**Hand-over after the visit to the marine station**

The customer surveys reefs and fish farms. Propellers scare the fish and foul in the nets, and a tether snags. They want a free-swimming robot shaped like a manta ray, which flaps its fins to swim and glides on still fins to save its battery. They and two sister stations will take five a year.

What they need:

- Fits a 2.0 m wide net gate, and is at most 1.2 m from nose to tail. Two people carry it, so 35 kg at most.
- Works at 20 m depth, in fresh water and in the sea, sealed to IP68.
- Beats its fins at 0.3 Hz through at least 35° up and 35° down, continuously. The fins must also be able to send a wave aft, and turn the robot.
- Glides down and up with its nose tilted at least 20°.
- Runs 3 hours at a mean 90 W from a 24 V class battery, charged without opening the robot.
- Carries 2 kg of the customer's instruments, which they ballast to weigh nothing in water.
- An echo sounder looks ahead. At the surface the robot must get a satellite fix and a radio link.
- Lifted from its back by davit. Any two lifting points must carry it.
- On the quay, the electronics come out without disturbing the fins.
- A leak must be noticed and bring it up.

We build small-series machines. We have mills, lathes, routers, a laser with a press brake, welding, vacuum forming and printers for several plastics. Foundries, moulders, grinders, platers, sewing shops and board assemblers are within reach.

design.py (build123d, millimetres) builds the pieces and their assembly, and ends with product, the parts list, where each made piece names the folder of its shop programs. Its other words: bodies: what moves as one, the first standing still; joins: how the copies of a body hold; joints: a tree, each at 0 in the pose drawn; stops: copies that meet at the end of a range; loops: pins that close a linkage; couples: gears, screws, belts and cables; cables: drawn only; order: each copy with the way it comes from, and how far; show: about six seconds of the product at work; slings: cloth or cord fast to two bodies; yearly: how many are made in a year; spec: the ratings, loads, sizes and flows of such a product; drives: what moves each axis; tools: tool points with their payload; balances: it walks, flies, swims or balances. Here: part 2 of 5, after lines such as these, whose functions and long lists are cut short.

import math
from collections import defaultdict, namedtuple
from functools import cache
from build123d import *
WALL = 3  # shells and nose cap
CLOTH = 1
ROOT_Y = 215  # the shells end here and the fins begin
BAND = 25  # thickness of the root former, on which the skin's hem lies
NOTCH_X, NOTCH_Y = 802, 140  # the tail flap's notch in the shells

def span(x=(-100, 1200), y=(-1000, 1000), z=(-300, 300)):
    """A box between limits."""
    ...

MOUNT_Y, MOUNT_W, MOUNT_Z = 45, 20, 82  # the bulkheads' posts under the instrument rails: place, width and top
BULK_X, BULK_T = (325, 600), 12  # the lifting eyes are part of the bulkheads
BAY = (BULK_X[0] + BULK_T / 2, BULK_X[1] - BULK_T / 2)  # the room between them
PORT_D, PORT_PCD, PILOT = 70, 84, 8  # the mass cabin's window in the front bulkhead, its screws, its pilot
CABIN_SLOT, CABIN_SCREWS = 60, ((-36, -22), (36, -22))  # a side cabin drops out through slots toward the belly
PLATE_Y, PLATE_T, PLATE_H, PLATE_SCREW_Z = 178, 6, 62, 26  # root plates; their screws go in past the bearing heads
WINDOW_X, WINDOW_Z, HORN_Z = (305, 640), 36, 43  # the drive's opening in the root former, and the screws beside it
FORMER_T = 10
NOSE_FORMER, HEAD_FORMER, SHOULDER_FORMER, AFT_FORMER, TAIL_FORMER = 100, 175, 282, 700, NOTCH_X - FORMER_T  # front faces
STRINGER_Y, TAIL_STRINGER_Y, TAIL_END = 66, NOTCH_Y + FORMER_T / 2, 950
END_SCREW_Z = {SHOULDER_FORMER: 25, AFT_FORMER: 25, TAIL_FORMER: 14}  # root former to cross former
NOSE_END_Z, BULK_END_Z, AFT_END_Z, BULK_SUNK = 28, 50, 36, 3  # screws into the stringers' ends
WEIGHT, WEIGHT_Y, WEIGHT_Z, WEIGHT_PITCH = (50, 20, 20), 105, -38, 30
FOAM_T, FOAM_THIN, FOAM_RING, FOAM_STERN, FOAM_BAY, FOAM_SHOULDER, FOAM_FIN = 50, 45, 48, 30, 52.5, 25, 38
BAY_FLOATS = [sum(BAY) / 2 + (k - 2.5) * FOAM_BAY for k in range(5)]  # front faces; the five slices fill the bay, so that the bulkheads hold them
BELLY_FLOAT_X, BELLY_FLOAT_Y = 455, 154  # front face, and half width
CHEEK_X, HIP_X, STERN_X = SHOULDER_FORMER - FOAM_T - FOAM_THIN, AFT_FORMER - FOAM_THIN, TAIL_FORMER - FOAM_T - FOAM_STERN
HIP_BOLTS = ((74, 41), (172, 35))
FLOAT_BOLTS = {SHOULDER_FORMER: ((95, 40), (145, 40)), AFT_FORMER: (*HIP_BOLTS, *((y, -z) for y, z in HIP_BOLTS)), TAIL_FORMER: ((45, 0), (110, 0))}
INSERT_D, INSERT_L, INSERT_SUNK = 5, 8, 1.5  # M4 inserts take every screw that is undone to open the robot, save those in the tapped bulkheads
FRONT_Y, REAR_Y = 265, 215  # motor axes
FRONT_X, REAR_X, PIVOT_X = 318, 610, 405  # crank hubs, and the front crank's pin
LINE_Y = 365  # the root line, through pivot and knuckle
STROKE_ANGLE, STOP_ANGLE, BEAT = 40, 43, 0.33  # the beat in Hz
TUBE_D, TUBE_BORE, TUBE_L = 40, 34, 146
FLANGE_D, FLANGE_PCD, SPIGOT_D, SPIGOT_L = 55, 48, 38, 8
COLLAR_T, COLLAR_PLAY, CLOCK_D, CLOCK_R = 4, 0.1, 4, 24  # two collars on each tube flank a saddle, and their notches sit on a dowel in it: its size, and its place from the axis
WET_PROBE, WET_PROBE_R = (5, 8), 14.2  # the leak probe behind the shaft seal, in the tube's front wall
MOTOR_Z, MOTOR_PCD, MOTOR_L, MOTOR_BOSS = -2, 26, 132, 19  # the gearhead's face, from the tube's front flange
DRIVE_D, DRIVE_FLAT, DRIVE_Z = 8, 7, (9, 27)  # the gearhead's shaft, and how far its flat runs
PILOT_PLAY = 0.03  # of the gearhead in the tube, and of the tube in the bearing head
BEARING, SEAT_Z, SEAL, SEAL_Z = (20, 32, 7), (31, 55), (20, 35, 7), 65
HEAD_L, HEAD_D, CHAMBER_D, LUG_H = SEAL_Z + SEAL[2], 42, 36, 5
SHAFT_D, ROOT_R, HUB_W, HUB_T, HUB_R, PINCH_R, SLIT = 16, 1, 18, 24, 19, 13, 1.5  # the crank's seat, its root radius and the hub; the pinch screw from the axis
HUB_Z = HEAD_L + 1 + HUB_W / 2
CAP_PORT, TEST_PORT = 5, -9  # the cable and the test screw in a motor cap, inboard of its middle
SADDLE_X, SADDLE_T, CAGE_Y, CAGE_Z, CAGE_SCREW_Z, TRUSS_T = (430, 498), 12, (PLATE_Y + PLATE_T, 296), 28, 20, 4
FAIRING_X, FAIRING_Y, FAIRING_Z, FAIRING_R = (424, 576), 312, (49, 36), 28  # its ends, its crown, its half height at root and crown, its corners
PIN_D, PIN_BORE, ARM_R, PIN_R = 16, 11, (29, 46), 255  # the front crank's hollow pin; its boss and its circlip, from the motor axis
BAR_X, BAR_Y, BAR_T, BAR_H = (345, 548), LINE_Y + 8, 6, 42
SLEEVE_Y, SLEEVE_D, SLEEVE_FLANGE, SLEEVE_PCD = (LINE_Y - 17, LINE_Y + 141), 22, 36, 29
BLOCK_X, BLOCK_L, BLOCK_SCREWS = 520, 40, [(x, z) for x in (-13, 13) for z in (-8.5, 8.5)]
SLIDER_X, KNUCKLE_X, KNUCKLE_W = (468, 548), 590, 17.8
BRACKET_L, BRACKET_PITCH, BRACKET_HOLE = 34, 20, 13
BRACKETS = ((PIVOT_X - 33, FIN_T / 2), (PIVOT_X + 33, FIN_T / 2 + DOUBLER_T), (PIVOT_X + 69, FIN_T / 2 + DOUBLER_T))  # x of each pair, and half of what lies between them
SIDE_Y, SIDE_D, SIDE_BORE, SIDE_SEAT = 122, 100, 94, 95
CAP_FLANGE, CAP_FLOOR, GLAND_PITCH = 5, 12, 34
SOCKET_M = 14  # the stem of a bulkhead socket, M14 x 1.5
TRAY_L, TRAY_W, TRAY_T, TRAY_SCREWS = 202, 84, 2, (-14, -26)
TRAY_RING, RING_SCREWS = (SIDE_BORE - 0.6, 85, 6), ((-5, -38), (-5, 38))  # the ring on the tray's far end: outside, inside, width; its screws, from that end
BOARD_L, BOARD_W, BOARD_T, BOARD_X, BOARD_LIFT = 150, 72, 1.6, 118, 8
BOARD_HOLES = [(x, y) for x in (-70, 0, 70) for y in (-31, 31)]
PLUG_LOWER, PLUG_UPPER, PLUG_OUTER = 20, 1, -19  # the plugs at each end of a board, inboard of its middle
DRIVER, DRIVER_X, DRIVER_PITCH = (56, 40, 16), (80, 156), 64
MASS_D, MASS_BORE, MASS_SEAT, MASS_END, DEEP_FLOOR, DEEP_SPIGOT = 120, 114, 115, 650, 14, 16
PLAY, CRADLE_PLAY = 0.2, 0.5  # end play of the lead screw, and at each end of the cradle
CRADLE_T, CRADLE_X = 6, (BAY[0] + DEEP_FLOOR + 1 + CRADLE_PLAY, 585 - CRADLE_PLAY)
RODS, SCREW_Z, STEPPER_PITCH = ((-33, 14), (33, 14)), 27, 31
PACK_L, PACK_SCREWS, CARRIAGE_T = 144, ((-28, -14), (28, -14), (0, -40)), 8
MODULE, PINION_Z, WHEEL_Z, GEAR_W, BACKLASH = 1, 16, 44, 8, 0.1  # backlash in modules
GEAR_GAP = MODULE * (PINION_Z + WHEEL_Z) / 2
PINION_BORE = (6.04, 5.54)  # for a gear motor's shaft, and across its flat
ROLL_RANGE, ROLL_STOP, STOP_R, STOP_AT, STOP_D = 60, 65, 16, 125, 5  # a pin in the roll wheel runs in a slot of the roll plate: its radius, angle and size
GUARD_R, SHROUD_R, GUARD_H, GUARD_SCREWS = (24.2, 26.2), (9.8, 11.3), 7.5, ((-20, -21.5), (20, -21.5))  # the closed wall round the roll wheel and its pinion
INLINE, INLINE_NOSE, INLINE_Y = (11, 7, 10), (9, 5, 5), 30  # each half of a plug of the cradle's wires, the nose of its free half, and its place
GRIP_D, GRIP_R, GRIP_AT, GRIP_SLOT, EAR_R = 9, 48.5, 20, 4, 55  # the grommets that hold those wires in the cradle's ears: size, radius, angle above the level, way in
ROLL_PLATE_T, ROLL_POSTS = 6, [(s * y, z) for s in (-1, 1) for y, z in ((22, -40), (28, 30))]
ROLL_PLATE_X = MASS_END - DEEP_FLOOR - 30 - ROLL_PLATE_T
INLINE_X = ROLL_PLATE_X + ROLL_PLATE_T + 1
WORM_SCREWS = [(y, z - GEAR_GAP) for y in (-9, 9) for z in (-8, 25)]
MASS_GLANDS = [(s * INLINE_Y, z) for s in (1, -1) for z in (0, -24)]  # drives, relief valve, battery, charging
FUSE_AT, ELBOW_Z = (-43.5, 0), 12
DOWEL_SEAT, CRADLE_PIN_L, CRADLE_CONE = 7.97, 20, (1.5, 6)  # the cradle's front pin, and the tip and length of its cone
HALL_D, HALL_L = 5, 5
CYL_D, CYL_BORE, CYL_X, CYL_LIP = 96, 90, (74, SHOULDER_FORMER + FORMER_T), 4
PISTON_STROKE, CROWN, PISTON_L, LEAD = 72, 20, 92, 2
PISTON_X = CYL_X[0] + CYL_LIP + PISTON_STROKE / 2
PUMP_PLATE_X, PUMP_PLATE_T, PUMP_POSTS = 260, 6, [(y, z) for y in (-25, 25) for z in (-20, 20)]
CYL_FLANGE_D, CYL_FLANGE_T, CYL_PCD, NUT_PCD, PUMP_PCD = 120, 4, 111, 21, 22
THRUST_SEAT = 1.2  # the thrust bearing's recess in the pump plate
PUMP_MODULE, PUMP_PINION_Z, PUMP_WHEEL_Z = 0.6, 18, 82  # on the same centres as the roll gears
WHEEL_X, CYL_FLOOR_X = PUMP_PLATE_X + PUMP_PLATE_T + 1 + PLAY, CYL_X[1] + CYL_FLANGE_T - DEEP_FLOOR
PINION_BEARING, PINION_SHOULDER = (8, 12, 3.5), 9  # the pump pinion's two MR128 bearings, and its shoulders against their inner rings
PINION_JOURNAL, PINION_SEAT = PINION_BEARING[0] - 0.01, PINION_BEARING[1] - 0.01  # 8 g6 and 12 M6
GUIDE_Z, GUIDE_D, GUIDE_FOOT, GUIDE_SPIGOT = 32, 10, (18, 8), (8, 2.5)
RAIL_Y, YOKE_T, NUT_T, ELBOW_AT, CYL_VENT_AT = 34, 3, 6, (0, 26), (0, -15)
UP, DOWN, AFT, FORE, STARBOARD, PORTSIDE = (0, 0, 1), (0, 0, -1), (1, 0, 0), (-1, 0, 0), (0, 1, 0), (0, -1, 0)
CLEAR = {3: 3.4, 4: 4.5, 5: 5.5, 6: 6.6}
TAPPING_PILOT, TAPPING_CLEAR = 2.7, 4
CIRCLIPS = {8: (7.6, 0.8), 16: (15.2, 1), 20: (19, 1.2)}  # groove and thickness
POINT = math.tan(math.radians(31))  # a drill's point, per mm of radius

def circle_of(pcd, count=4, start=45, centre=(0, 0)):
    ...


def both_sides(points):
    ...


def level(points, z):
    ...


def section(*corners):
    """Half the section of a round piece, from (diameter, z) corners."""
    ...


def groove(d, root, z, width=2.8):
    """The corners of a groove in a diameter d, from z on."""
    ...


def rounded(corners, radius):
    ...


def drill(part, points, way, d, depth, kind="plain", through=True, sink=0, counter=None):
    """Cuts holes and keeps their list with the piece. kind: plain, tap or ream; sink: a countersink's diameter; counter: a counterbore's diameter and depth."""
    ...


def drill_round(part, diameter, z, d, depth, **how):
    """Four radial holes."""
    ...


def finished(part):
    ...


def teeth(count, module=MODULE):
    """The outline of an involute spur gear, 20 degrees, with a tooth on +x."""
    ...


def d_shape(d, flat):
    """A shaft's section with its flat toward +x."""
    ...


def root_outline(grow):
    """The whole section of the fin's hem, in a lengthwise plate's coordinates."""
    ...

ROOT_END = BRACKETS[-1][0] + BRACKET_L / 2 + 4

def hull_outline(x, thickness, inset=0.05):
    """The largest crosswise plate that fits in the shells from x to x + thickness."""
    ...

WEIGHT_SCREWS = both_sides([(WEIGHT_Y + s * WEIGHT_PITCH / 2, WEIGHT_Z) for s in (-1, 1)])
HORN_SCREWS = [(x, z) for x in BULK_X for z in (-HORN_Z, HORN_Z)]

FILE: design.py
END_SCREWS = [(x + FORMER_T / 2, s * z) for x, z in END_SCREW_Z.items() for s in (-1, 1)]
SUNK = 15  # depth of the counterbores in the root former


@cache
def make_root_former():
    with BuildPart() as plate:
        with BuildSketch():
            add(root_outline(WALL - CLOTH))
            with Locations((sum(WINDOW_X) / 2, 0)):
                RectangleRounded(WINDOW_X[1] - WINDOW_X[0], 2 * WINDOW_Z, 12, mode=Mode.SUBTRACT)
            for x, length, height in ((258, 34, 36), (672, 36, 56), (752, 62, 38), (834, 46, 16)):
                with Locations((x, 0)):
                    RectangleRounded(length, height, 7.5, mode=Mode.SUBTRACT)
        extrude(amount=BAND)
        drill(plate, level(HORN_SCREWS + END_SCREWS, 0), UP, CLEAR[4], BAND, counter=(8, SUNK))
    return finished(plate)


PLATE_SCREWS = [(x, z) for x in BULK_X for z in (-PLATE_SCREW_Z, PLATE_SCREW_Z)]
CAGE_SCREWS = [(x, z) for x in SADDLE_X for z in (-CAGE_SCREW_Z, CAGE_SCREW_Z)]
FAIRING_SCREWS, FAIRING_FLOOR = [(x, 0) for x in SADDLE_X], 4


@cache
def make_root_plate():
    with BuildPart() as plate:
        with BuildSketch():
            with Locations((sum(BULK_X) / 2, 0)):
                RectangleRounded(BULK_X[1] - BULK_X[0] + 16, PLATE_H, 5)
            with Locations((375, 0), (sum(SADDLE_X) / 2, 0), (558, 0)):
                RectangleRounded(56, 34, 10, mode=Mode.SUBTRACT)
        extrude(amount=PLATE_T)
        drill(plate, level(PLATE_SCREWS + CAGE_SCREWS, PLATE_T), DOWN, CLEAR[5], PLATE_T)
    return finished(plate)


MOUNT_INSERTS = [sum(BULK_X) / 2 + 50 * k for k in range(-2, 3)]


@cache
def make_instrument_rail():
    """It lies on a post of each bulkhead, and its inserts take the customer's instruments."""
    with BuildPart() as rail:
        with BuildSketch():
            with Locations((sum(BULK_X) / 2, 0)):
                RectangleRounded(BULK_X[1] - BULK_X[0] + MOUNT_W + 4, MOUNT_W + 4, 6)
        extrude(amount=FORMER_T)
        drill(rail, [(x, 0, FORMER_T) for x in BULK_X], DOWN, CLEAR[4], FORMER_T)
        drill(rail, [(x, 0, FORMER_T) for x in MOUNT_INSERTS], DOWN, INSERT_D, FORMER_T)
    return finished(rail)


@cache
def make_trim_weight():
    with BuildPart() as weight:
        Box(*WEIGHT, align=(Align.CENTER, Align.CENTER, Align.MIN))
        drill(weight, [(s * WEIGHT_PITCH / 2, 0, 0) for s in (-1, 1)], UP, 4, 10, "tap", through=False)
    return finished(weight)


def float_slice(x, thickness, y, z, tubes=(), notches=(), holes=(), heads=(), length=0, gap=1):
    """Closed-cell PVC foam that fills the shells from x on, between limits in y and z, round tubes (y, diameter) and notches (y, z, width, height); heads: holes that clear a screw's head."""
    with BuildPart() as foam:
        with BuildSketch():
            add((hull_outline(x, length or thickness, gap) & span(y, z)).faces())
            for centre, diameter in tubes:
                with Locations((centre, 0)):
                    Circle(diameter / 2, mode=Mode.SUBTRACT)
            for *centre, width, height in notches:
                with Locations(tuple(centre)):
                    RectangleRounded(width, height, 6.5, mode=Mode.SUBTRACT)
        extrude(amount=thickness)
        for points, d in ((holes, 5), (heads, 13)):
            if points:
                drill(foam, level(points, thickness), DOWN, d, thickness)
    return finished(foam)


ACROSS, OUTBOARD, ANY = (1 - ROOT_Y, ROOT_Y - 1), (STRINGER_Y + FORMER_T / 2, ROOT_Y), (-100, 100)


@cache
def make_cheek_float():
    return float_slice(CHEEK_X, FOAM_THIN, OUTBOARD, ANY, notches=[(STRINGER_Y, -11, 100, 24)], heads=FLOAT_BOLTS[SHOULDER_FORMER])


@cache
def make_head_float():
    return float_slice(SHOULDER_FORMER - FOAM_T, FOAM_T, OUTBOARD, ANY, notches=[(STRINGER_Y, -48, 132, 80)], holes=FLOAT_BOLTS[SHOULDER_FORMER])


@cache
def make_cylinder_float():
    """It stands between the stringers, and the buoyancy cylinder slides through it."""
    half = STRINGER_Y - FORMER_T / 2 - 0.2
    return float_slice(HEAD_FORMER + FORMER_T, FOAM_RING, (-half, half), ANY, [(0, CYL_D + 0.4)])


@cache
def make_shoulder_float():
    """It is bonded on the front bulkhead, above the cabin's plugs."""
    return float_slice(BAY[0] - BULK_T - FOAM_SHOULDER, FOAM_SHOULDER, (OUTBOARD[0] + 0.5, ROOT_Y - 1), (31, 100))


def bay_float(x, length):
    """One of the slices that fill so long a stretch of the bay from x on. It lies over the three cabins, and clears the fin drives."""
    return float_slice(x, FOAM_BAY, ACROSS, (1, 100), [(-SIDE_Y, SIDE_D), (0, MASS_D), (SIDE_Y, SIDE_D)], [(s * (PLATE_Y + 20), 0, 88, 64) for s in (-1, 1)], length=length)


@cache
def make_bay_float():
    return bay_float(BAY_FLOATS[0], 4 * FOAM_BAY)


@cache
def make_bay_end_float():
    return bay_float(BAY_FLOATS[-1], FOAM_BAY)


@cache
def make_belly_float():
    """Drawn upside down. It is bonded into the belly under the fin drives' weight, and comes off with it."""
    return float_slice(BELLY_FLOAT_X, FOAM_T, (-BELLY_FLOAT_Y, BELLY_FLOAT_Y), (3, 100), [(-SIDE_Y, SIDE_D + 2), (0, MASS_D + 2), (SIDE_Y, SIDE_D + 2)], gap=0.05)


@cache
def make_waist_float():
    """Its notches leave room round the rings of the cabins' plugs."""
    return float_slice(HIP_X - FOAM_THIN, FOAM_THIN, ACROSS, (26, 100), [(0, MASS_D + 1)], [(s * SIDE_Y, 0, CABIN_SLOT + 6, 66) for s in (-1, 1)], heads=both_sides(HIP_BOLTS))


@cache
def make_hip_float():
    return float_slice(HIP_X, FOAM_THIN, ACROSS, (23, 100), holes=both_sides(HIP_BOLTS), heads=both_sides([(TAIL_STRINGER_Y, AFT_END_Z)]))


@cache
def make_keel_float():
    """Drawn upside down. One lies each side of the mass cabin's plugs."""
    return float_slice(HIP_X, FOAM_THIN, (56, ROOT_Y - 1), (23, 100), holes=HIP_BOLTS, heads=[(TAIL_STRINGER_Y, AFT_END_Z), *((y, -z) for y, z in WEIGHT_SCREWS if y > 0)])


@cache
def make_stern_float():
    """It lies above the trim weight, beside the mast's cables."""
    return float_slice(STERN_X, FOAM_STERN, (35, NOTCH_Y), (-26, 100), heads=FLOAT_BOLTS[TAIL_FORMER])


@cache
def make_tail_float():
    return float_slice(TAIL_FORMER - FOAM_T, FOAM_T, (16, NOTCH_Y), ANY, holes=FLOAT_BOLTS[TAIL_FORMER])


# ---------------------------------------------------------------- fin drive, all of it
JOURNAL, SHAFT_END = BEARING[0] - 0.03, HUB_Z + HUB_W / 2 + 3.5  # with its 0.01 of hard chrome the journal is 20 g6
BEARING_SEAT = BEARING[1] - 0.01  # 32 M6
KEY, KEY_L, KEY_FLOOR, KEY_TO = 5, 12, 5, 10.3  # DIN 6885; the floors of the shaft's and the hub's keyways, from the axis
COUPLING_D, JAW, JAW_PITCH, JAW_GAP = 30, (24, 16, 6), 15, 0.5  # the output shaft's hub, and the jaw that is screwed to it
JAW_X, JAW_Z = DRIVE_FLAT - DRIVE_D / 2, DRIVE_Z[0] + JAW[1] / 2 + 0.5
CENTRE_D = 3  # centre holes for the tailstock
CENTRE_DEEP = CENTRE_D / 2 / math.tan(math.radians(30))


SADDLE_Z = FRONT_X + HUB_Z - SADDLE_X[0]  # the middle of the saddle that locates a tube, from its front flange; the same on the rear tube
COLLARS = [SADDLE_Z + s * (SADDLE_T + COLLAR_T + COLLAR_PLAY) / 2 - COLLAR_T / 2 for s in (-1, 1)]
NOTCH_W, NOTCH_R = CLOCK_D + 0.05, CLOCK_R - CLOCK_D / 2 - 0.5


@cache
def make_motor_tube():
    """Either way up, a notch in each collar clocks it to 0.1 degree, and one of two holes in the front wall holds the seal's leak probe at the bottom; the other vents the bearing head."""
    spigot, pilot = SPIGOT_D - PILOT_PLAY, MOTOR_BOSS + PILOT_PLAY
    collars = [corner for z in COLLARS for corner in groove(TUBE_D, FLANGE_D, z, COLLAR_T)]
    with BuildPart() as tube:
        revolve(section((TUBE_BORE + 1.2, -TUBE_L), (FLANGE_D, -TUBE_L), (FLANGE_D, 6 - TUBE_L), (TUBE_D, 6 - TUBE_L), *collars, (TUBE_D, -6), (FLANGE_D, -6), (FLANGE_D, 0), (spigot, 0),
                        *groove(spigot, SPIGOT_D - 3, 2.6), (spigot, SPIGOT_L - 0.6), (spigot - 1.2, SPIGOT_L), (pilot, SPIGOT_L), (pilot, MOTOR_Z), (TUBE_BORE, MOTOR_Z), (TUBE_BORE, 1.5 - TUBE_L)), Axis.Z)
        with BuildSketch(Plane.XY.offset(COLLARS[0])):
            with PolarLocations(NOTCH_R, 2, 90):
                Rectangle(10, NOTCH_W, align=(Align.MIN, Align.CENTER))
        extrude(amount=COLLARS[1] + COLLAR_T - COLLARS[0], mode=Mode.SUBTRACT)
        drill(tube, [(0, s * WET_PROBE_R, SPIGOT_L) for s in (-1, 1)], DOWN, WET_PROBE[0] + 0.1, SPIGOT_L - MOTOR_Z)
        drill(tube, level(circle_of(MOTOR_PCD), SPIGOT_L), DOWN, CLEAR[3], SPIGOT_L - MOTOR_Z, sink=6.72)
        drill(tube, level(circle_of(FLANGE_PCD), 0), DOWN, 3, 6, "tap")
        drill(tube, level(circle_of(FLANGE_PCD), -TUBE_L), UP, 3, 6, "tap")
    return finished(tube)


@cache
def make_bearing_head():
    """Seats for two 6804 bearings and a 20 x 35 x 7 seal; the two lugs on its nose stop the crank."""
    rib, top, room = BEARING[1] - 3, HEAD_L + LUG_H, SEAT_Z[0] - 0.5
    with BuildPart() as head:
        revolve(section((SPIGOT_D + 1.2, 0), (FLANGE_D, 0), (FLANGE_D, 5), (HEAD_D, 5), (HEAD_D, top - 0.5), (HEAD_D - 1, top), (SEAL[1] + 1, top), (SEAL[1] + 1, HEAD_L), (SEAL[1], HEAD_L - 0.5),
                        (SEAL[1], SEAL_Z), (BEARING_SEAT, SEAL_Z), (BEARING_SEAT, SEAT_Z[1]), (rib, SEAT_Z[1]), (rib, SEAT_Z[0] + BEARING[2]), (BEARING_SEAT, SEAT_Z[0] + BEARING[2]),
                        (BEARING_SEAT, SEAT_Z[0]), (BEARING[1] + 1, room), (CHAMBER_D, room), (CHAMBER_D, SPIGOT_L + 1.5), (SPIGOT_D, SPIGOT_L + 0.5), (SPIGOT_D, 1.5)), Axis.Z)
        with BuildSketch(Plane.XY.offset(HEAD_L)):  # the crank's sweep
            for angle in (-STOP_ANGLE, 0, STOP_ANGLE):
                Rectangle(2 * HEAD_D, HUB_T, rotation=angle)
        extrude(amount=LUG_H, mode=Mode.SUBTRACT)
        drill(head, level(circle_of(FLANGE_PCD), 5), DOWN, CLEAR[3], 5)
    return finished(head)


MOTOR_CAP_H = 15


@cache
def make_motor_cap():
    spigot = TUBE_BORE - 0.1
    with BuildPart() as cap:
        revolve(section((0, 3), (24, 3), (24, -9), (spigot - 1.2, -9), (spigot, -8.4), *groove(spigot, TUBE_BORE - 3, -6.4), (spigot, 0), (FLANGE_D, 0), (FLANGE_D, 5), (TUBE_D, 5), (TUBE_D, MOTOR_CAP_H), (0, MOTOR_CAP_H)), Axis.Z)
        fillet(cap.edges().group_by(Axis.Z)[-1], 5)
        drill(cap, level(circle_of(FLANGE_PCD), 5), DOWN, CLEAR[3], 5)
        drill(cap, [(CAP_PORT, 0, MOTOR_CAP_H)], DOWN, 10, MOTOR_CAP_H - 3, "tap")
        drill(cap, [(TEST_PORT, 0, MOTOR_CAP_H)], DOWN, 4, MOTOR_CAP_H - 3, "tap")
    return finished(cap)


@cache
def make_output_shaft():
    """Its hub is cut open over the gearhead's flat, for the jaw. The hard-chromed journal is wider than the keyed seat, so that the seal's lip passes clear of the keyway. DIN 471 grooves."""
    start, shoulder, seat, collar = DRIVE_Z[0], HUB_Z - HUB_W / 2, SHAFT_D - 0.01, BEARING[0] + 3
    with BuildPart() as shaft:
        revolve(section((0, start), (COUPLING_D - 1, start), (COUPLING_D, start + 0.5), (COUPLING_D, SEAT_Z[0] - 1.5), (collar, SEAT_Z[0] - 1.5), (collar, SEAT_Z[0]), (JOURNAL, SEAT_Z[0]),
                        *groove(JOURNAL, CIRCLIPS[BEARING[0]][0], SEAT_Z[1] + BEARING[2] + 0.1, 1.3), (JOURNAL, shoulder - 1.2), (JOURNAL - 0.8, shoulder), (seat, shoulder),
                        *groove(seat, CIRCLIPS[SHAFT_D][0], shoulder + HUB_W + 0.1, 1.1), (seat, SHAFT_END - 0.6), (seat - 1.2, SHAFT_END), (CENTRE_D, SHAFT_END), (0, SHAFT_END - CENTRE_DEEP)), Axis.Z)
        fillet(shaft.edges().filter_by(GeomType.CIRCLE).filter_by_position(Axis.Z, shoulder - 0.1, shoulder + 0.1).sort_by(SortBy.RADIUS)[0], ROOT_R)
        with BuildSketch(Plane.YZ.offset(-KEY_FLOOR)):
            with Locations((0, HUB_Z)):
                SlotOverall(KEY_L, KEY, rotation=90)
        extrude(amount=-KEY, mode=Mode.SUBTRACT)
        drill(shaft, [(0, 0, start)], UP, DRIVE_D + 0.01, DRIVE_Z[1] - start + 0.5, "ream", through=False)
        add(span((JAW_X - JAW_GAP, COUPLING_D), (-COUPLING_D, COUPLING_D), (0, start + JAW[1] + 1)), mode=Mode.SUBTRACT)
        drill(shaft, [(JAW_X - JAW_GAP, s * JAW_PITCH / 2, JAW_Z) for s in (-1, 1)], FORE, 4, 9, "tap", through=False)
    return finished(shaft)


@cache
def make_shaft_jaw():
    """Two screws of 4.5 kN draw it onto the gearhead's flat: friction holds 10 N m without play, and the flat 16 N m more before it lifts."""
    with BuildPart() as jaw:
        Box(*JAW, align=(Align.CENTER, Align.CENTER, Align.MIN))
        drill(jaw, [(s * JAW_PITCH / 2, 0, JAW[2]) for s in (-1, 1)], DOWN, CLEAR[4], JAW[2])
    return finished(jaw)


@cache
def make_cage_saddle():
    middle = (FRONT_Y + REAR_Y) / 2
    with BuildPart() as saddle:
        with BuildSketch():
            with Locations((sum(CAGE_Y) / 2, 0)):
                RectangleRounded(CAGE_Y[1] - CAGE_Y[0], 2 * CAGE_Z, 2)
            with Locations((FRONT_Y, 0), (REAR_Y, 0)):
                Circle(TUBE_D / 2, mode=Mode.SUBTRACT)
            with Locations((middle, 0)):
                Rectangle(FRONT_Y - REAR_Y + TUBE_D, 40, align=(Align.CENTER, Align.MIN), mode=Mode.SUBTRACT)
                Rectangle(20, 8, mode=Mode.SUBTRACT)
        extrude(amount=SADDLE_T)
        drill(saddle, [(y, -CLOCK_R, SADDLE_T) for y in (FRONT_Y, REAR_Y)], DOWN, CLOCK_D - 0.02, SADDLE_T, "ream")
        for y, way, d in ((CAGE_Y[0], AFT, 5), (CAGE_Y[1], FORE, 4)):
            drill(saddle, [(y, CAGE_SCREW_Z, SADDLE_T / 2)], way, d, 11.5, "tap")
            drill(saddle, [(y, -CAGE_SCREW_Z, SADDLE_T / 2)], way, d, 12, "tap", through=False)
        drill(saddle, [(CAGE_Y[1], 0, SADDLE_T / 2)], FORE, 4, CAGE_Y[1] - FRONT_Y - TUBE_D / 2 + 0.5, "tap")
        drill(saddle, [(middle, -4, SADDLE_T / 2)], PORTSIDE, 5, 14, "tap", through=False)
    return finished(saddle)


CLAMP_Z = 25


@cache
def make_saddle_cap():
    with BuildPart() as cap:
        with BuildSketch():
            with Locations((0, (4 + CLAMP_Z) / 2)):
                RectangleRounded(FRONT_Y - REAR_Y + 24, CLAMP_Z - 4, 2)
            with Locations(*[(s * (FRONT_Y - REAR_Y) / 2, 0) for s in (-1, 1)]):
                Circle(TUBE_D / 2, mode=Mode.SUBTRACT)
        extrude(amount=SADDLE_T)
        drill(cap, [(0, CLAMP_Z, SADDLE_T / 2)], PORTSIDE, CLEAR[5], CLAMP_Z - 4)
    return finished(cap)


@cache
def make_cage_truss():
    a, b, z = SADDLE_X[0] + 8, SADDLE_X[1] - 8, CAGE_Z - 7
    middle = (a + b) / 2
    with BuildPart() as truss:
        with BuildSketch():
            with Locations((middle, 0)):
                RectangleRounded(SADDLE_X[1] - SADDLE_X[0] + SADDLE_T, 2 * CAGE_Z, 3)
            for corners in ([(a, -z), (middle - 8, -z), (a, z - 6)], [(b, -z), (middle + 8, -z), (b, z - 6)], [(a + 4, z), (middle, 3 - z), (b - 4, z)]):
                add(rounded(corners, 3.5), mode=Mode.SUBTRACT)
        extrude(amount=TRUSS_T)
        drill(truss, level(CAGE_SCREWS + FAIRING_SCREWS, TRUSS_T), DOWN, CLEAR[4], TRUSS_T)
    return finished(truss)


def fairing_section(x, inset):
    """Across the robot at x; it runs on into the root former, where the fairing is cut off."""
    root, (inner, outer), y = ROOT_Y + BAND + 1, (z - inset for z in FAIRING_Z), FAIRING_Y - inset
    corners = [(root - 20, -inner), (root, -inner), (y, -outer), (y, outer), (root, inner), (root - 20, inner)]
    face = Face(Wire.make_polygon(corners))
    return Plane.YZ.offset(x) * face.fillet_2d(FAIRING_R - inset, face.vertices().group_by(Axis.X)[-1])


@cache
def make_cage_fairing():
    """A smooth cover with rolled ends, over which the skin bends as the fin beats; it keeps the cloth off the cage."""
    (a, b), root, seat = FAIRING_X, ROOT_Y + BAND + 1, CAGE_Y[1] + TRUSS_T
    with BuildPart() as fairing:
        extrude(fairing_section(a, 0), b - a, AFT)
        fillet([edge for k in (0, -1) for edge in fairing.edges().group_by(Axis.X)[k] if edge.center().Y > root - 15], 4)
        add(span(y=(root, 400)), mode=Mode.INTERSECT)
        with BuildPart(mode=Mode.PRIVATE) as room:
            extrude(fairing_section(a - 1, 5), b - a + 2, AFT)
            extrude(fairing_section(a + 5, 2), b - a - 10, AFT)
            with BuildSketch(Plane.XZ.offset(-seat)):  # feet on the truss
                with Locations(*FAIRING_SCREWS):
                    RectangleRounded(14, 28, 3)
            extrude(amount=-20, mode=Mode.SUBTRACT)
        add(room.part, mode=Mode.SUBTRACT)
        drill(fairing, [(x, FAIRING_Y, z) for x, z in FAIRING_SCREWS], PORTSIDE, CLEAR[4], FAIRING_Y - seat, counter=(8.5, FAIRING_Y - seat - FAIRING_FLOOR))
    return finished(fairing)


def crank_hub(crank, at, side):
    """A keyed bore, slit on the far side from the arm and pinched by an M5 screw, whose grip alone holds 18 N m; its countersink clears the seat's root radius. at: z along the shaft, x along the arm; side: where the motor lies on z."""
    spot, way = at.from_local_coords, lambda v: tuple(round(c, 6) for c in at.from_local_coords(v) - at.origin)
    drill(crank, [spot((0, 0, side * HUB_W / 2))], way((0, 0, -side)), SHAFT_D, HUB_W, "ream", sink=SHAFT_D + 2 * ROOT_R)
    add(at * span((0, KEY_TO), (-KEY / 2, KEY / 2), (-HUB_W / 2, HUB_W / 2)), mode=Mode.SUBTRACT)
    drill(crank, [spot((-PINCH_R, HUB_T / 2, 0))], way(PORTSIDE), CLEAR[5], (HUB_T - SLIT) / 2)
    drill(crank, [spot((-PINCH_R, -HUB_T / 2, 0))], way(STARBOARD), 5, (HUB_T + SLIT) / 2, "tap")
    add(at * span((-HUB_R - 1, 0), (-SLIT / 2, SLIT / 2), (-HUB_W, HUB_W)), mode=Mode.SUBTRACT)


PIN_BOSS = 14  # from the crank pin to the arm's end


@cache
def make_front_crank():
    """Its hub lies on the x axis, and the arm is bent aft round the bearing head to the pin."""
    pin, half, (inner, outer) = PIVOT_X - FRONT_X, HUB_W / 2, ARM_R
    with BuildPart() as crank:
        with BuildSketch(Plane.XY.offset(-HUB_T / 2)):
            add(rounded([(-half, -HUB_R), (half, -HUB_R), (half, inner - 6), (half + 6, inner), (pin + PIN_BOSS, inner), (pin + PIN_BOSS, outer), (half + 2, outer), (-half, inner - 3)], 3.2))
        extrude(amount=HUB_T)
        crank_hub(crank, Plane.YZ, 1)
        drill(crank, [(pin, outer, 0)], PORTSIDE, PIN_D - 0.03, outer - inner, "ream")
        drill(crank, [(pin + PIN_BOSS, sum(ARM_R) / 2, 0)], FORE, 4, PIN_BOSS - PIN_D / 2 + 1, "tap")
    return finished(crank)


@cache
def make_crank_pin():
    """Seamless tube, ground to 16 h6; it floods. It is pressed into the crank, whose set screw seats in the wide groove."""
    with BuildPart() as pin:
        revolve(section((PIN_BORE, ARM_R[0]), (PIN_D - 1, ARM_R[0]), (PIN_D, ARM_R[0] + 1), *groove(PIN_D, PIN_D - 1, sum(ARM_R) / 2 - 2.1, 4.2),
                        *groove(PIN_D, CIRCLIPS[PIN_D][0], PIN_R, 1.1), (PIN_D, PIN_R + 2.5), (PIN_D - 1, PIN_R + 3), (PIN_BORE, PIN_R + 3)), Axis.Z)
    return finished(pin)


REAR_ARM = LINE_Y - REAR_Y - 10  # to the shoulder screw's seat


@cache
def make_rear_crank():
    half = [(-HUB_R, HUB_T / 2), (HUB_R + 1, HUB_T / 2), (HUB_R + 11, 7), (REAR_ARM, 7)]
    with BuildPart() as crank:
        with BuildSketch(Plane.XY.offset(-HUB_W / 2)) as outline:
            Polygon(*[(x, -y) for x, y in half], *half[::-1], align=None)
            fillet([v for v in outline.vertices() if HUB_R < v.X < REAR_ARM], 8)
        extrude(amount=HUB_W)
        crank_hub(crank, Plane.XY, -1)
        drill(crank, [(REAR_ARM, 0, 0)], FORE, 6, 13, "tap", through=False)
    return finished(crank)


BAR_SCREWS = [(x + s * BRACKET_PITCH / 2, side * (z + BRACKET_HOLE - 2)) for x, z in BRACKETS for s in (-1, 1) for side in (-1, 1)]


@cache
def make_root_bar():
    with BuildPart() as bar:
        with BuildSketch():
            half = [(BAR_X[0], 8), (BAR_X[0] + 10, BAR_H / 2), (ROOT_END, BAR_H / 2), (ROOT_END + 14, 14), (BAR_X[1], 14)]
            add(rounded([(x, -z) for x, z in half] + half[::-1], 6))
        extrude(amount=BAR_T)
        drill(bar, [(PIVOT_X, 0, BAR_T)], DOWN, SLEEVE_D, BAR_T, "ream")
        drill(bar, level(circle_of(SLEEVE_PCD, centre=(PIVOT_X, 0)) + BAR_SCREWS, BAR_T), DOWN, 3, BAR_T, "tap")
        drill(bar, [(BLOCK_X + x, z, BAR_T) for x, z in BLOCK_SCREWS], DOWN, CLEAR[3], BAR_T)
    return finished(bar)


@cache
def make_pivot_sleeve():
    a, b = (y - BAR_Y for y in SLEEVE_Y)
    with BuildPart() as sleeve:
        revolve(section((0, a), (SLEEVE_D, a), (SLEEVE_D, -4), (SLEEVE_FLANGE, -4), (SLEEVE_FLANGE, 0), (SLEEVE_D - 0.05, 0), (SLEEVE_D - 0.05, b - 0.5), (SLEEVE_D - 1, b), (0, b)), Axis.Z)
        drill(sleeve, [(0, 0, a)], UP, PIN_D + 2, b - a, "ream", sink=PIN_D + 2.8)
        drill(sleeve, level(circle_of(SLEEVE_PCD), 0), DOWN, CLEAR[3], 4)
    return finished(sleeve)


@cache
def make_plate_bracket():
    """A length of 20 x 20 x 3 angle."""
    with BuildPart() as bracket:
        with BuildSketch(Plane.YZ.offset(-BRACKET_L / 2)):
            Polygon((0, 0), (20, 0), (20, 3), (3, 3), (3, 20), (0, 20), align=None)
        extrude(amount=BRACKET_L)
        drill(bracket, [(s * BRACKET_PITCH / 2, BRACKET_HOLE, 0) for s in (-1, 1)], UP, CLEAR[4], 3)
        drill(bracket, [(s * BRACKET_PITCH / 2, 0, BRACKET_HOLE - 2) for s in (-1, 1)], STARBOARD, CLEAR[3], 3)
    return finished(bracket)


@cache
def make_slider_block():
    """An acetal bearing block: the bore lies on the x axis, and z = 8 bears on the root bar."""
    face = BAR_Y - LINE_Y
    with BuildPart() as block:
        with BuildSketch(Plane.XY.offset(-face)):
            RectangleRounded(BLOCK_L, 26, 3)
        extrude(amount=2 * face)
        drill(block, [(-BLOCK_L / 2, 0, 0)], AFT, 8.1, BLOCK_L, "ream")
        drill(block, level(BLOCK_SCREWS, face), DOWN, 3, 8, "tap", through=False)
    return finished(block)


EYE_T = 5


@cache
def make_slider_rod():
    """z runs aft from the knuckle's pin."""
    a, b = (x - KNUCKLE_X for x in SLIDER_X)
    with BuildPart() as rod:
        revolve(section((0, a - 3 + CENTRE_DEEP), (CENTRE_D, a - 3), (7, a - 3), (7.97, a - 2.5), *groove(7.97, 7.6, a - 0.9, 0.9), (7.97, b), (12, b), (12, 5.5), (11, 6), (0, 6)), Axis.Z)
        add([span((x, x + 5), (-7, 7), (-11, 7)) for x in (EYE_T / 2, -EYE_T / 2 - 5)], mode=Mode.SUBTRACT)
        drill(rod, [(EYE_T / 2, 0, 0)], FORE, 7, EYE_T, "ream")
    return finished(rod)


@cache
def make_knuckle():
    """It turns about z on the rear crank; its fork takes the slider's eye."""
    pin = KNUCKLE_X - REAR_X
    with BuildPart() as knuckle:
        with BuildSketch(Plane.XY.offset(-KNUCKLE_W / 2)):
            Circle(10)
            Rectangle(6 - pin, 20, align=(Align.MAX, Align.CENTER))
            add(rounded([(pin - 12, -EYE_T / 2 - 0.1), (pin + 10, -EYE_T / 2 - 0.1), (pin + 10, EYE_T / 2 + 1.1), (pin - 12, EYE_T / 2 + 1.1)], 2.2), mode=Mode.SUBTRACT)
        extrude(amount=KNUCKLE_W)
        drill(knuckle, [(0, 0, KNUCKLE_W / 2)], DOWN, 10, KNUCKLE_W, "ream")
        drill(knuckle, [(pin, 10, 0)], PORTSIDE, 5, 20, "ream")
    return finished(knuckle)


# ---------------------------------------------------------------- cabins, all of them
RELIEF, RELIEF_L = 0.8, 7.3  # where screws cross a tube's mouth it is bored wider, so that their holes don't nick the O-rings on the way in


def mouth(seat, screwed):
    """The lead-in of a tube, from its end inward."""
    return [(seat + RELIEF + 0.8, 0), (seat + RELIEF, 0.6), (seat + RELIEF, RELIEF_L), (seat, RELIEF_L + 1.5)] if screwed else [(seat + 1.2, 0), (seat, 1.5)]


def cabin_tube(d, bore, seat, length, reach, screwed=False):
    """Drawn tube with a bored seat and a lead-in at each end."""
    end = [*mouth(seat, screwed), (seat, reach), (bore, reach + 1)]
    return section((d, 0), (d, length), *[(size, length - z) for size, z in end], *end[::-1])


def cabin_cap(d, seat, flange, spigot, floor, pilot=0, screwed=True):
    """z = 0 is the outer face; the spigot carries an O-ring near its end, and is hollow down to the floor."""
    fit, end = seat - 0.1, flange + spigot
    outer = [(0, -pilot), (PORT_D - 1.1, -pilot), (PORT_D - 0.1, 0.5 - pilot), (PORT_D - 0.1, 0)] if pilot else [(0, 0)]
    step = [(fit + RELIEF, flange), (fit + RELIEF, flange + RELIEF_L - 0.3), (fit, flange + RELIEF_L + 0.3)] if screwed else [(fit, flange)]
    return section(*outer, (d - 1, 0), (d, 0.5), (d, flange), *step, *groove(fit, seat - 3, end - 5.8), (fit, end - 0.6), (fit - 1.2, end), (seat - 11, end), (seat - 11, floor), (0, floor))


SIDE_SPIGOT = 12
GLANDS = [(y * GLAND_PITCH / 2, z * GLAND_PITCH / 2) for z in (1, -1) for y in (-1, 1)]
RADIAL_Z = 5  # the screws that keep a cap in its tube, from the tube's end
RADIAL_SINK = 6.8
CAP_PLAY = 0.3  # each cap of a side cabin slides out so far to meet its bulkhead


@cache
def make_cabin_tube():
    with BuildPart() as tube:
        revolve(cabin_tube(SIDE_D, SIDE_BORE, SIDE_SEAT, BAY[1] - BAY[0] - 2 * (CAP_FLANGE + CAP_PLAY), SIDE_SPIGOT + 1), Axis.Z)
    return finished(tube)


@cache
def make_cabin_cap():
    with BuildPart() as cap:
        revolve(cabin_cap(SIDE_D, SIDE_SEAT, CAP_FLANGE, SIDE_SPIGOT, CAP_FLOOR, screwed=False), Axis.Z)
        drill(cap, level(GLANDS, 0), UP, SOCKET_M, CAP_FLOOR, "tap")
        drill(cap, level(CABIN_SCREWS, 0), UP, 4, 7.5, "tap", through=False)
        drill(cap, [(0, z, CAP_FLOOR) for z in TRAY_SCREWS], DOWN, 4, 7.5, "tap", through=False)
    return finished(cap)


TRAY_TAB, TRAY_TAB_W, TRAY_NECK = 32, 16, 30
DRIVER_SCREWS = [(x + s * DRIVER_PITCH / 2, 0) for x in DRIVER_X for s in (-1, 1)]
TRAY_HOLES = [(BOARD_X + x, y) for x, y in BOARD_HOLES] + DRIVER_SCREWS + [(TRAY_L + x, y) for x, y in RING_SCREWS]


def tray_outline():
    """The flat deck; its neck lets the lower cables come up."""
    half = [(2 * TRAY_T, TRAY_TAB_W / 2), (TRAY_NECK, TRAY_TAB_W / 2), (TRAY_NECK + 10, TRAY_W / 2), (TRAY_L, TRAY_W / 2)]
    return [(x, -y) for x, y in half] + half[::-1]


@cache
def make_tray():
    """x = 0 bears on the front cap; the deck's top is z = 0."""
    with BuildPart() as tray:
        with BuildSketch(Plane.XY.offset(-TRAY_T)):
            Polygon(*tray_outline(), align=None)
        extrude(amount=TRAY_T)
        with BuildSketch(Plane.XZ) as tab:
            Polygon((0, -TRAY_TAB), (TRAY_T, -TRAY_TAB), (TRAY_T, -TRAY_T), (3 * TRAY_T, -TRAY_T), (3 * TRAY_T, 0), (0, 0), align=None)
            fillet([v for v in tab.vertices() if (v.X, v.Y) == (0, 0)], 2 * TRAY_T)
            fillet([v for v in tab.vertices() if (v.X, v.Y) == (TRAY_T, -TRAY_T)], TRAY_T)
        extrude(amount=TRAY_TAB_W / 2, both=True)
        drill(tray, [(0, 0, z) for z in TRAY_SCREWS], AFT, CLEAR[4], TRAY_T)
        drill(tray, level(TRAY_HOLES, 0), DOWN, CLEAR[3], TRAY_T)
    return finished(tray)


@cache
def make_tray_ring():
    """It carries the tray's far end in the tube's bore, and leads the tube on. z = 0 is the tray's end; the deck lies on two lugs."""
    (outer, inner, width), lug = TRAY_RING, (10, 8)
    with BuildPart() as ring:
        with BuildSketch(Plane.XY.offset(-lug[0])):
            with Locations(*[(math.copysign(outer / 2 - 6.5, y), -TRAY_T - lug[1] / 2) for _, y in RING_SCREWS]):
                Rectangle(13, lug[1])
            Circle(outer / 2 - 1, mode=Mode.INTERSECT)
        extrude(amount=lug[0] + width / 2)
        revolve(section((inner, 0), (outer - 1, 0), (outer, 0.5), (outer, width - 2.5), (outer - 4, width), (inner, width)), Axis.Z)
        drill(ring, [(y, -TRAY_T, x) for x, y in RING_SCREWS], PORTSIDE, 2.3, lug[1])
    return finished(ring)


PEG_X, PEG_PITCH = BOARD_L / 2 - 7.1, 8.4  # locating pegs of the Mini-Fit Jr. sockets


def bare_board(side):
    pegs = [(-PEG_X, PLUG_OUTER), *((PEG_X, PLUG_OUTER + s * PEG_PITCH / 2) for s in (-1, 1))] + [(PEG_X, PLUG_LOWER)] * (side > 0)
    with BuildPart() as board:
        with BuildSketch():
            RectangleRounded(BOARD_L, BOARD_W, 3)
        extrude(amount=BOARD_T)
        drill(board, level(BOARD_HOLES, BOARD_T), DOWN, 3.2, BOARD_T)
        drill(board, [(x, -side * inward, BOARD_T) for x, inward in pegs], DOWN, 3, BOARD_T)
    return finished(board)


@cache
def make_power_board():
    return bare_board(1)


@cache
def make_control_board():
    return bare_board(-1)


# ---------------------------------------------------------------- mass shifter, all of it
MASS_TUBE_L = MASS_END - BAY[0] - 2 * CAP_FLANGE


@cache
def make_mass_tube():
    with BuildPart() as tube:
        revolve(cabin_tube(MASS_D, MASS_BORE, MASS_SEAT, MASS_TUBE_L, DEEP_SPIGOT + 1, True), Axis.Z)
        for z in (RADIAL_Z, MASS_TUBE_L - RADIAL_Z):
            drill_round(tube, MASS_D, z, CLEAR[3], 3.5, sink=RADIAL_SINK)
    return finished(tube)

@cache
def make_mass_front_cap():
    with BuildPart() as cap:
        revolve(cabin_cap(MASS_D, MASS_SEAT, CAP_FLANGE, DEEP_SPIGOT, DEEP_FLOOR, PILOT), Axis.Z)
        drill(cap, [(0, 0, DEEP_FLOOR)], DOWN, 10, CRADLE_PIN_L - CRADLE_T - 1, "ream", through=False)
        drill(cap, level(circle_of(PORT_PCD), 0), UP, 4, 7.5, "tap", through=False)
        drill_round(cap, MASS_SEAT + RELIEF - 0.1, CAP_FLANGE + RADIAL_Z, 3, 8.5, kind="tap", through=False)
    return finished(cap)


@cache
def make_mass_rear_cap():
    with BuildPart() as cap:
        revolve(cabin_cap(MASS_D, MASS_SEAT, CAP_FLANGE, DEEP_SPIGOT, DEEP_FLOOR), Axis.Z)
        for (y, z), d in zip(MASS_GLANDS, (10, 10, 10, SOCKET_M)):
            drill(cap, [(-y, z, 0)], UP, d, DEEP_FLOOR, "tap")
        drill(cap, level(ROLL_POSTS, DEEP_FLOOR), DOWN, 4, 8, "tap", through=False)
        drill(cap, [(-FUSE_AT[0], FUSE_AT[1], DEEP_FLOOR)], DOWN, 3, 7, "tap", through=False)
        drill_round(cap, MASS_SEAT + RELIEF - 0.1, CAP_FLANGE + RADIAL_Z, 3, 8.5, kind="tap", through=False)
    return finished(cap)


def cradle_outline():
    return rounded([(-12, -16), (12, -16), (42, 6), (42, 22), (19, 49), (-19, 49), (-42, 22), (-42, 6)], 6)


STEPPER_SCREWS = circle_of(STEPPER_PITCH * math.sqrt(2), centre=(0, SCREW_Z))
WHEEL_SCREWS = ((-9, -7), (9, -7))
END_HALL = (27, 2)  # the slide's home switch
GRIPS = both_sides(circle_of(2 * GRIP_R, 1, GRIP_AT))


@cache
def make_cradle_front():
    with BuildPart() as plate:
        extrude(cradle_outline() & span((-50, 50), (-20, 38)), CRADLE_T, UP)
        drill(plate, [(0, 0, 0)], UP, DOWEL_SEAT, CRADLE_T, "ream")
        drill(plate, [(0, SCREW_Z, 0)], UP, 9, CRADLE_T)
        drill(plate, level(RODS, 0), UP, CLEAR[4], CRADLE_T, sink=8.96)
    return finished(plate)


@cache
def make_cradle_rear():
    """Its two ears hold the wires, which go in through the slots with their plugs on."""
    with BuildPart() as plate:
        with BuildSketch():
            add(cradle_outline())
            with BuildSketch(mode=Mode.PRIVATE) as ears:
                Circle(EAR_R)
                with Locations((0, GRIPS[0][1])):
                    Rectangle(2 * EAR_R, 2 * GRIP_D + 2, mode=Mode.INTERSECT)
                fillet(ears.vertices(), 3)
            add(ears.sketch)
            fillet([v for v in vertices() if 35 < abs(v.X) < 43 and abs(abs(v.Y - GRIPS[0][1]) - GRIP_D - 1) < 0.01], 6.5)
        extrude(amount=CRADLE_T)
        drill(plate, level(GRIPS, CRADLE_T), DOWN, GRIP_D, CRADLE_T, sink=GRIP_D + 2)
        with BuildSketch():
            for angle in (GRIP_AT, 180 - GRIP_AT):
                with PolarLocations(GRIP_R, 1, angle):
                    Rectangle(10, GRIP_SLOT, align=(Align.MIN, Align.CENTER))
        extrude(amount=CRADLE_T, mode=Mode.SUBTRACT)
        drill(plate, [(0, 0, CRADLE_T)], DOWN, DOWEL_SEAT, CRADLE_T, "ream")
        drill(plate, level([END_HALL], CRADLE_T), DOWN, HALL_D + 0.1, CRADLE_T)
        drill(plate, level(RODS, CRADLE_T), DOWN, CLEAR[4], CRADLE_T, sink=8.96)
        drill(plate, level(STEPPER_SCREWS, CRADLE_T), DOWN, CLEAR[3], CRADLE_T, sink=6.72)
        drill(plate, level(WHEEL_SCREWS, CRADLE_T), DOWN, 3, CRADLE_T, "tap")
    return finished(plate)


@cache
def make_cradle_pin():
    """Its cone finds the front cap's bush from 3.2 off the axis, which is further than the tube lets the cradle lean."""
    tip, cone = CRADLE_CONE
    with BuildPart() as pin:
        revolve(section((0, 0), (7.4, 0), (8, 0.8), (8, CRADLE_PIN_L - cone), (tip, CRADLE_PIN_L), (0, CRADLE_PIN_L)), Axis.Z)
    return finished(pin)


def tapped_rod(d, length, ends):
    with BuildPart() as rod:
        revolve(section((0, 0), (d - 0.8, 0), (d, 0.4), (d, length - 0.4), (d - 0.8, length), (0, length)), Axis.Z)
        for z, way in ((length, DOWN), (0, UP))[:ends]:
            drill(rod, [(0, 0, z)], way, 4 if d >= 8 else 3, 9, "tap", through=False)
    return finished(rod)


@cache
def make_guide_rod():
    return tapped_rod(8, CRADLE_X[1] - CRADLE_X[0] - CRADLE_T, 2)


STEPPER_NUT = circle_of(16, 2, 0, (0, SCREW_Z))


def carriage_plate(front):
    """A brass end plate of the battery, which is part of the moving mass; z = 0 bears on the pack.
    A bush in each plate runs on the starboard rod; the port rod only passes a slot in the front one, so that the pack's errors can't bind the slide."""
    guide, other = RODS if front else RODS[::-1]
    with BuildPart() as plate:
        with BuildSketch():
            Circle(MASS_BORE / 2 - 3)
            with Locations((0, 38 if front else 24)):
                Rectangle(120, 120, align=(Align.CENTER, Align.MAX), mode=Mode.INTERSECT)
            if front:
                with Locations(other):
                    SlotCenterToCenter(3, 8.1, mode=Mode.SUBTRACT)
            else:  # passes the stepper and the wires
                with Locations((0, 3.5)):
                    RectangleRounded(46, 40, 4.5, align=(Align.CENTER, Align.MIN), mode=Mode.SUBTRACT)
                with Locations(*both_sides([(56, 6)])):
                    RectangleRounded(30, 40, 4.5, align=(Align.CENTER, Align.MIN), mode=Mode.SUBTRACT)
        extrude(amount=CARRIAGE_T)
        drill(plate, level([guide], CARRIAGE_T), DOWN, 10, CARRIAGE_T, "ream")
        drill(plate, level(PACK_SCREWS, CARRIAGE_T), DOWN, CLEAR[4], CARRIAGE_T, sink=8.96)
        if front:
            drill(plate, [(0, SCREW_Z, CARRIAGE_T)], DOWN, 10.3, CARRIAGE_T)
            drill(plate, level(STEPPER_NUT, CARRIAGE_T), DOWN, 3, CARRIAGE_T, "tap")
        else:
            drill(plate, level([other], CARRIAGE_T), DOWN, 11, CARRIAGE_T)
            drill(plate, [(END_HALL[0], END_HALL[1] - 4, CARRIAGE_T)], DOWN, 6.1, 3, through=False)  # magnet
    return finished(plate)


@cache
def make_carriage_front():
    return carriage_plate(True)


@cache
def make_carriage_rear():
    return carriage_plate(False)


@cache
def make_pinion():
    with BuildPart() as gear:
        extrude(teeth(PINION_Z), GEAR_W, UP)
        extrude(d_shape(*PINION_BORE), GEAR_W, UP, mode=Mode.SUBTRACT)
    return finished(gear)


ROLL_MAGNET = (11, 8)
STOP_PIN = circle_of(2 * STOP_R, 1, STOP_AT)[0]


@cache
def make_roll_wheel():
    with BuildPart() as gear:
        extrude(teeth(WHEEL_Z), GEAR_W, UP)
        drill(gear, [(0, 0, GEAR_W)], DOWN, 8.02, GEAR_W, "ream")
        drill(gear, level(WHEEL_SCREWS, GEAR_W), DOWN, CLEAR[3], GEAR_W, sink=6.72)
        drill(gear, level([ROLL_MAGNET], GEAR_W), DOWN, 6.1, 3, through=False)
        drill(gear, level([STOP_PIN], GEAR_W), DOWN, STOP_D - 0.03, GEAR_W, "ream")
    return finished(gear)


@cache
def make_roll_plate():
    with BuildPart() as plate:
        with BuildSketch():
            add(rounded([(-35, -32), (-28, -47), (28, -47), (35, -32), (35, 37), (-35, 37)], 6))
            with Locations((-36, 0), (36, 0)):  # ways for the cables
                RectangleRounded(30, 44, 8, mode=Mode.SUBTRACT)
            travel = ROLL_STOP - math.degrees(0.2 / STOP_R)  # the pin has 0.2 of play all round
            SlotArc(Edge.make_circle(STOP_R, start_angle=STOP_AT - travel, end_angle=STOP_AT + travel), STOP_D + 0.4, mode=Mode.SUBTRACT)
        extrude(amount=ROLL_PLATE_T)
        drill(plate, [(0, 0, 0)], UP, 10, ROLL_PLATE_T, "ream")
        drill(plate, [(0, -GEAR_GAP, 0)], UP, 10.2, ROLL_PLATE_T)
        drill(plate, level([ROLL_MAGNET], 0), UP, HALL_D + 0.1, ROLL_PLATE_T)
        drill(plate, level(WORM_SCREWS, 0), UP, CLEAR[3], ROLL_PLATE_T, sink=6.72)
        drill(plate, level(ROLL_POSTS, 0), UP, CLEAR[4], ROLL_PLATE_T, sink=8.96)
        drill(plate, level(GUARD_SCREWS, 0), UP, CLEAR[3], ROLL_PLATE_T)
    return finished(plate)


@cache
def make_wire_guard():
    """z = 0 bears on the roll plate. Its wall closes round both gears, and the wire loops roll outside it, in the upper half of the tube.
    Its arms reach through the plate's notches and hold the two sockets; the cradle's plugs lie free between them."""
    (width, height, length), back = INLINE, INLINE_X + INLINE[2] - ROLL_PLATE_X
    arms = Face.make_rect(2 * GUARD_R[1], 24) & Face(Wire.make_circle(GUARD_R[1]), [Wire.make_circle(GUARD_R[0])])
    sockets = both_sides([(INLINE_Y, 0)])
    with BuildPart() as guard:
        with BuildSketch():
            for screw in GUARD_SCREWS:
                SlotCenterPoint([0.9 * v for v in screw], screw, 8)
            for k, mode in ((1, Mode.ADD), (0, Mode.SUBTRACT)):
                Circle(GUARD_R[k], mode=mode)
                with Locations((0, -GEAR_GAP)):
                    Circle(SHROUD_R[k], mode=mode)
        extrude(amount=-GUARD_H)
        with BuildSketch():
            add(arms.faces())
            Rectangle(2 * GUARD_R[1], height + 3, mode=Mode.SUBTRACT)
        extrude(amount=back)
        with BuildSketch(Plane.XY.offset(back)):
            add(arms.faces())
            with Locations(*sockets):
                Rectangle(width + 4.2, height + 4.2)
                Rectangle(width + 0.2, height + 0.2, mode=Mode.SUBTRACT)
        extrude(amount=length)
        drill(guard, level(GUARD_SCREWS, 0), DOWN, 2.3, GUARD_H)
    return finished(guard)


# ---------------------------------------------------------------- buoyancy unit, all of it
@cache
def make_buoyancy_cylinder():
    length = CYL_X[1] - CYL_X[0]
    with BuildPart() as tube:
        revolve(section((CYL_BORE - 4, 0), (CYL_D, 0), (CYL_D, length), *[(d, length - z) for d, z in mouth(CYL_BORE, True)], (CYL_BORE, CYL_LIP), (CYL_BORE - 4, CYL_LIP)), Axis.Z)
        drill_round(tube, CYL_D, length - RADIAL_Z, CLEAR[3], 3.5, sink=RADIAL_SINK)
    return finished(tube)


@cache
def make_buoyancy_cap():
    with BuildPart() as cap:
        revolve(cabin_cap(CYL_FLANGE_D, CYL_BORE, CYL_FLANGE_T, DEEP_SPIGOT, DEEP_FLOOR), Axis.Z)
        drill(cap, level([ELBOW_AT, CYL_VENT_AT], 0), UP, 10, DEEP_FLOOR, "tap")
        drill(cap, level(circle_of(CYL_PCD), 0), UP, TAPPING_CLEAR, CYL_FLANGE_T)
        drill(cap, level(PUMP_POSTS, DEEP_FLOOR), DOWN, 4, 8, "tap", through=False)
        drill(cap, [(0, -GEAR_GAP, DEEP_FLOOR)], DOWN, PINION_SEAT, PINION_BEARING[2], "ream", through=False)
        drill_round(cap, CYL_BORE + RELIEF - 0.1, CYL_FLANGE_T + RADIAL_Z, 3, 8.5, kind="tap", through=False)
    return finished(cap)


PISTON_GROOVES = (3, 13)


@cache
def make_piston():
    d = CYL_BORE - 0.6  # room for acetal to swell in warm water
    with BuildPart() as piston:
        revolve(section((0, 0), (d - 1.2, 0), (d, 0.6), *(corner for z in PISTON_GROOVES for corner in groove(d, CYL_BORE - 5, z, 4)), (d, CROWN - 0.6), (d - 1.2, CROWN), (29, CROWN), (29, PISTON_L),
                        (14.1, PISTON_L), (14.1, PISTON_L - 17), (11, PISTON_L - 17), (11, 10), (0, 10 - 5.5 * POINT)), Axis.Z)
        drill(piston, level(circle_of(NUT_PCD), PISTON_L), DOWN, 3, 11, "tap", through=False)
    return finished(piston)


YOKE_MAGNET, MAGNET_SLOT = (RAIL_Y - 7.5, 0), (6, 3.1)


@cache
def make_piston_yoke():
    """It lies behind the nut's flange, slides on the guide pin and keeps the piston from turning. The magnet stands on edge in its slot, south pole toward the end switches."""
    with BuildPart() as yoke:
        with BuildSketch():
            Circle(15.5)
            add(rounded([(-9.5, 0), (-9.5, GUIDE_Z + 9.5), (9.5, GUIDE_Z + 9.5), (9.5, 0)], 7))
            add(rounded([(0, -6.5), (YOKE_MAGNET[0] + 3, -6.5), (YOKE_MAGNET[0] + 3, 6.5), (0, 6.5)], 4))
            with Locations(YOKE_MAGNET):
                SlotCenterToCenter(*MAGNET_SLOT, rotation=90, mode=Mode.SUBTRACT)
        extrude(amount=YOKE_T)
        drill(yoke, [(0, 0, YOKE_T)], DOWN, 11, YOKE_T)
        drill(yoke, [(0, GUIDE_Z, YOKE_T)], DOWN, GUIDE_D + 0.4, YOKE_T)
        drill(yoke, level(circle_of(NUT_PCD), YOKE_T), DOWN, CLEAR[3], YOKE_T, sink=6.72)
    return finished(yoke)


GUIDE_L = PUMP_PLATE_X - PISTON_X - PISTON_STROKE / 2 - CROWN


@cache
def make_guide_pin():
    """z runs aft, and its foot bears on the pump plate at z = 0; its tip is the piston's inner stop."""
    (foot, high), (spigot, deep) = GUIDE_FOOT, GUIDE_SPIGOT
    with BuildPart() as pin:
        revolve(section((0, CENTRE_DEEP - GUIDE_L), (CENTRE_D, -GUIDE_L), (GUIDE_D - 1, -GUIDE_L), (GUIDE_D, 0.5 - GUIDE_L), (GUIDE_D, -high), (foot - 4, 2 - high), (foot, 2 - high), (foot, 0),
                        (spigot - 0.03, 0), (spigot - 0.03, deep - 0.4), (spigot - 0.8, deep), (0, deep)), Axis.Z)
        drill(pin, [(0, 0, deep)], DOWN, 5, 9, "tap", through=False)
    return finished(pin)


RAIL_SCREWS = ((RAIL_Y, -8), (RAIL_Y, 8))
YOKE_X = PISTON_X + PISTON_L + NUT_T
RAIL_HALLS = [YOKE_X + YOKE_T / 2 + s * (PISTON_STROKE / 2 + 2.5) for s in (-1, 1)]  # each closes just short of the piston's stop, and stays closed there


@cache
def make_switch_rail():
    """z runs forward from the pump plate."""
    with BuildPart() as rail:
        with BuildSketch():
            RectangleRounded(8, 24, 2)
        extrude(amount=12)
        with BuildSketch():
            RectangleRounded(8, 10, 2)
        extrude(amount=GUIDE_L - 1)
        drill(rail, [(4, 0, PUMP_PLATE_X - x) for x in RAIL_HALLS], FORE, HALL_D + 0.2, 8)
        drill(rail, [(0, z, 0) for _, z in RAIL_SCREWS], UP, 2.3, 12)
    return finished(rail)


THRUST_D = 19.1
PUMP_PILOT = (16.05, 2.3)  # the recess for the gearhead's boss
PUMP_SCREWS = circle_of(PUMP_PCD, centre=(0, -GEAR_GAP))


@cache
def make_pump_plate():
    with BuildPart() as plate:
        with BuildSketch():
            Circle(CYL_BORE / 2 - 0.3)
            with Locations((-CYL_BORE / 2, 0)):  # way for the cables
                RectangleRounded(36, 20, 6, mode=Mode.SUBTRACT)
            with Locations((CYL_BORE / 2, 0)):
                Circle(6, mode=Mode.SUBTRACT)
        extrude(amount=PUMP_PLATE_T)
        Cylinder(THRUST_D / 2, THRUST_SEAT, align=(Align.CENTER, Align.CENTER, Align.MIN), mode=Mode.SUBTRACT)
        drill(plate, [(0, 0, PUMP_PLATE_T)], DOWN, 10, PUMP_PLATE_T, "ream")
        with Locations((0, -GEAR_GAP)):
            Cylinder(PUMP_PILOT[0] / 2, PUMP_PILOT[1], align=(Align.CENTER, Align.CENTER, Align.MIN), mode=Mode.SUBTRACT)
        drill(plate, [(0, -GEAR_GAP, PUMP_PLATE_T)], DOWN, PINION_SEAT, PUMP_PLATE_T, "ream")
        drill(plate, level(PUMP_SCREWS, PUMP_PLATE_T), DOWN, CLEAR[3], PUMP_PLATE_T, sink=6.72)
        drill(plate, [(0, GUIDE_Z, 0)], UP, CLEAR[5], PUMP_PLATE_T, counter=(GUIDE_SPIGOT[0], GUIDE_SPIGOT[1] + 0.3))
        drill(plate, level(RAIL_SCREWS, PUMP_PLATE_T), DOWN, CLEAR[3], PUMP_PLATE_T)
        drill(plate, level(PUMP_POSTS, PUMP_PLATE_T), DOWN, CLEAR[4], PUMP_PLATE_T)
    return finished(plate)


@cache
def make_screw_wheel():
    with BuildPart() as gear:
        extrude(teeth(PUMP_WHEEL_Z, PUMP_MODULE), GEAR_W, UP)
        extrude(d_shape(8.04, 7.04), GEAR_W, UP, mode=Mode.SUBTRACT)
    return finished(gear)


PINION_SPAN = (PUMP_PLATE_X + PUMP_PLATE_T + PLAY - WHEEL_X, CYL_FLOOR_X - PLAY - WHEEL_X)  # its shoulders, from the front of its teeth


@cache
def make_pump_pinion():
    """A hollow shaft with a bearing in the pump plate and one in the cap; the gearhead's shaft plugs into it and only turns it."""
    (front, rear), d = PINION_SPAN, PINION_JOURNAL
    start, end = front - PINION_BEARING[2], rear + PINION_BEARING[2]
    with BuildPart() as gear:
        revolve(section((0, start), (d - 0.6, start), (d, start + 0.3), (d, front), (PINION_SHOULDER, front), (PINION_SHOULDER, rear), (d, rear), (d, end - 0.3), (d - 0.6, end), (0, end)), Axis.Z)
        extrude(teeth(PUMP_PINION_Z, PUMP_MODULE), GEAR_W, UP)
        extrude(Pos(0, 0, start) * d_shape(*PINION_BORE), end - start, UP, mode=Mode.SUBTRACT)
        drill(gear, [(0, 0, start)], UP, 6.2, 2, through=False)  # clears the shaft where it has no flat
    return finished(gear)


# ---------------------------------------------------------------- bought parts
def turned(*corners):
    with BuildPart() as part:
        revolve(section(*corners), Axis.Z)
    return part.part


def socket_screw(d, length, head, key):
    """head: its (diameter, z) corners from the shank up."""
    top = head[-1][1]
    with BuildPart() as screw:
        revolve(section((0, -length), (0.8 * d, -length), (d, 0.1 * d - length), *head, (0, top)), Axis.Z)
        with BuildSketch(Plane.XY.offset(top)):
            RegularPolygon(key / 2, 6, major_radius=False)
        extrude(amount=-0.4 * d, mode=Mode.SUBTRACT)
    return screw.part
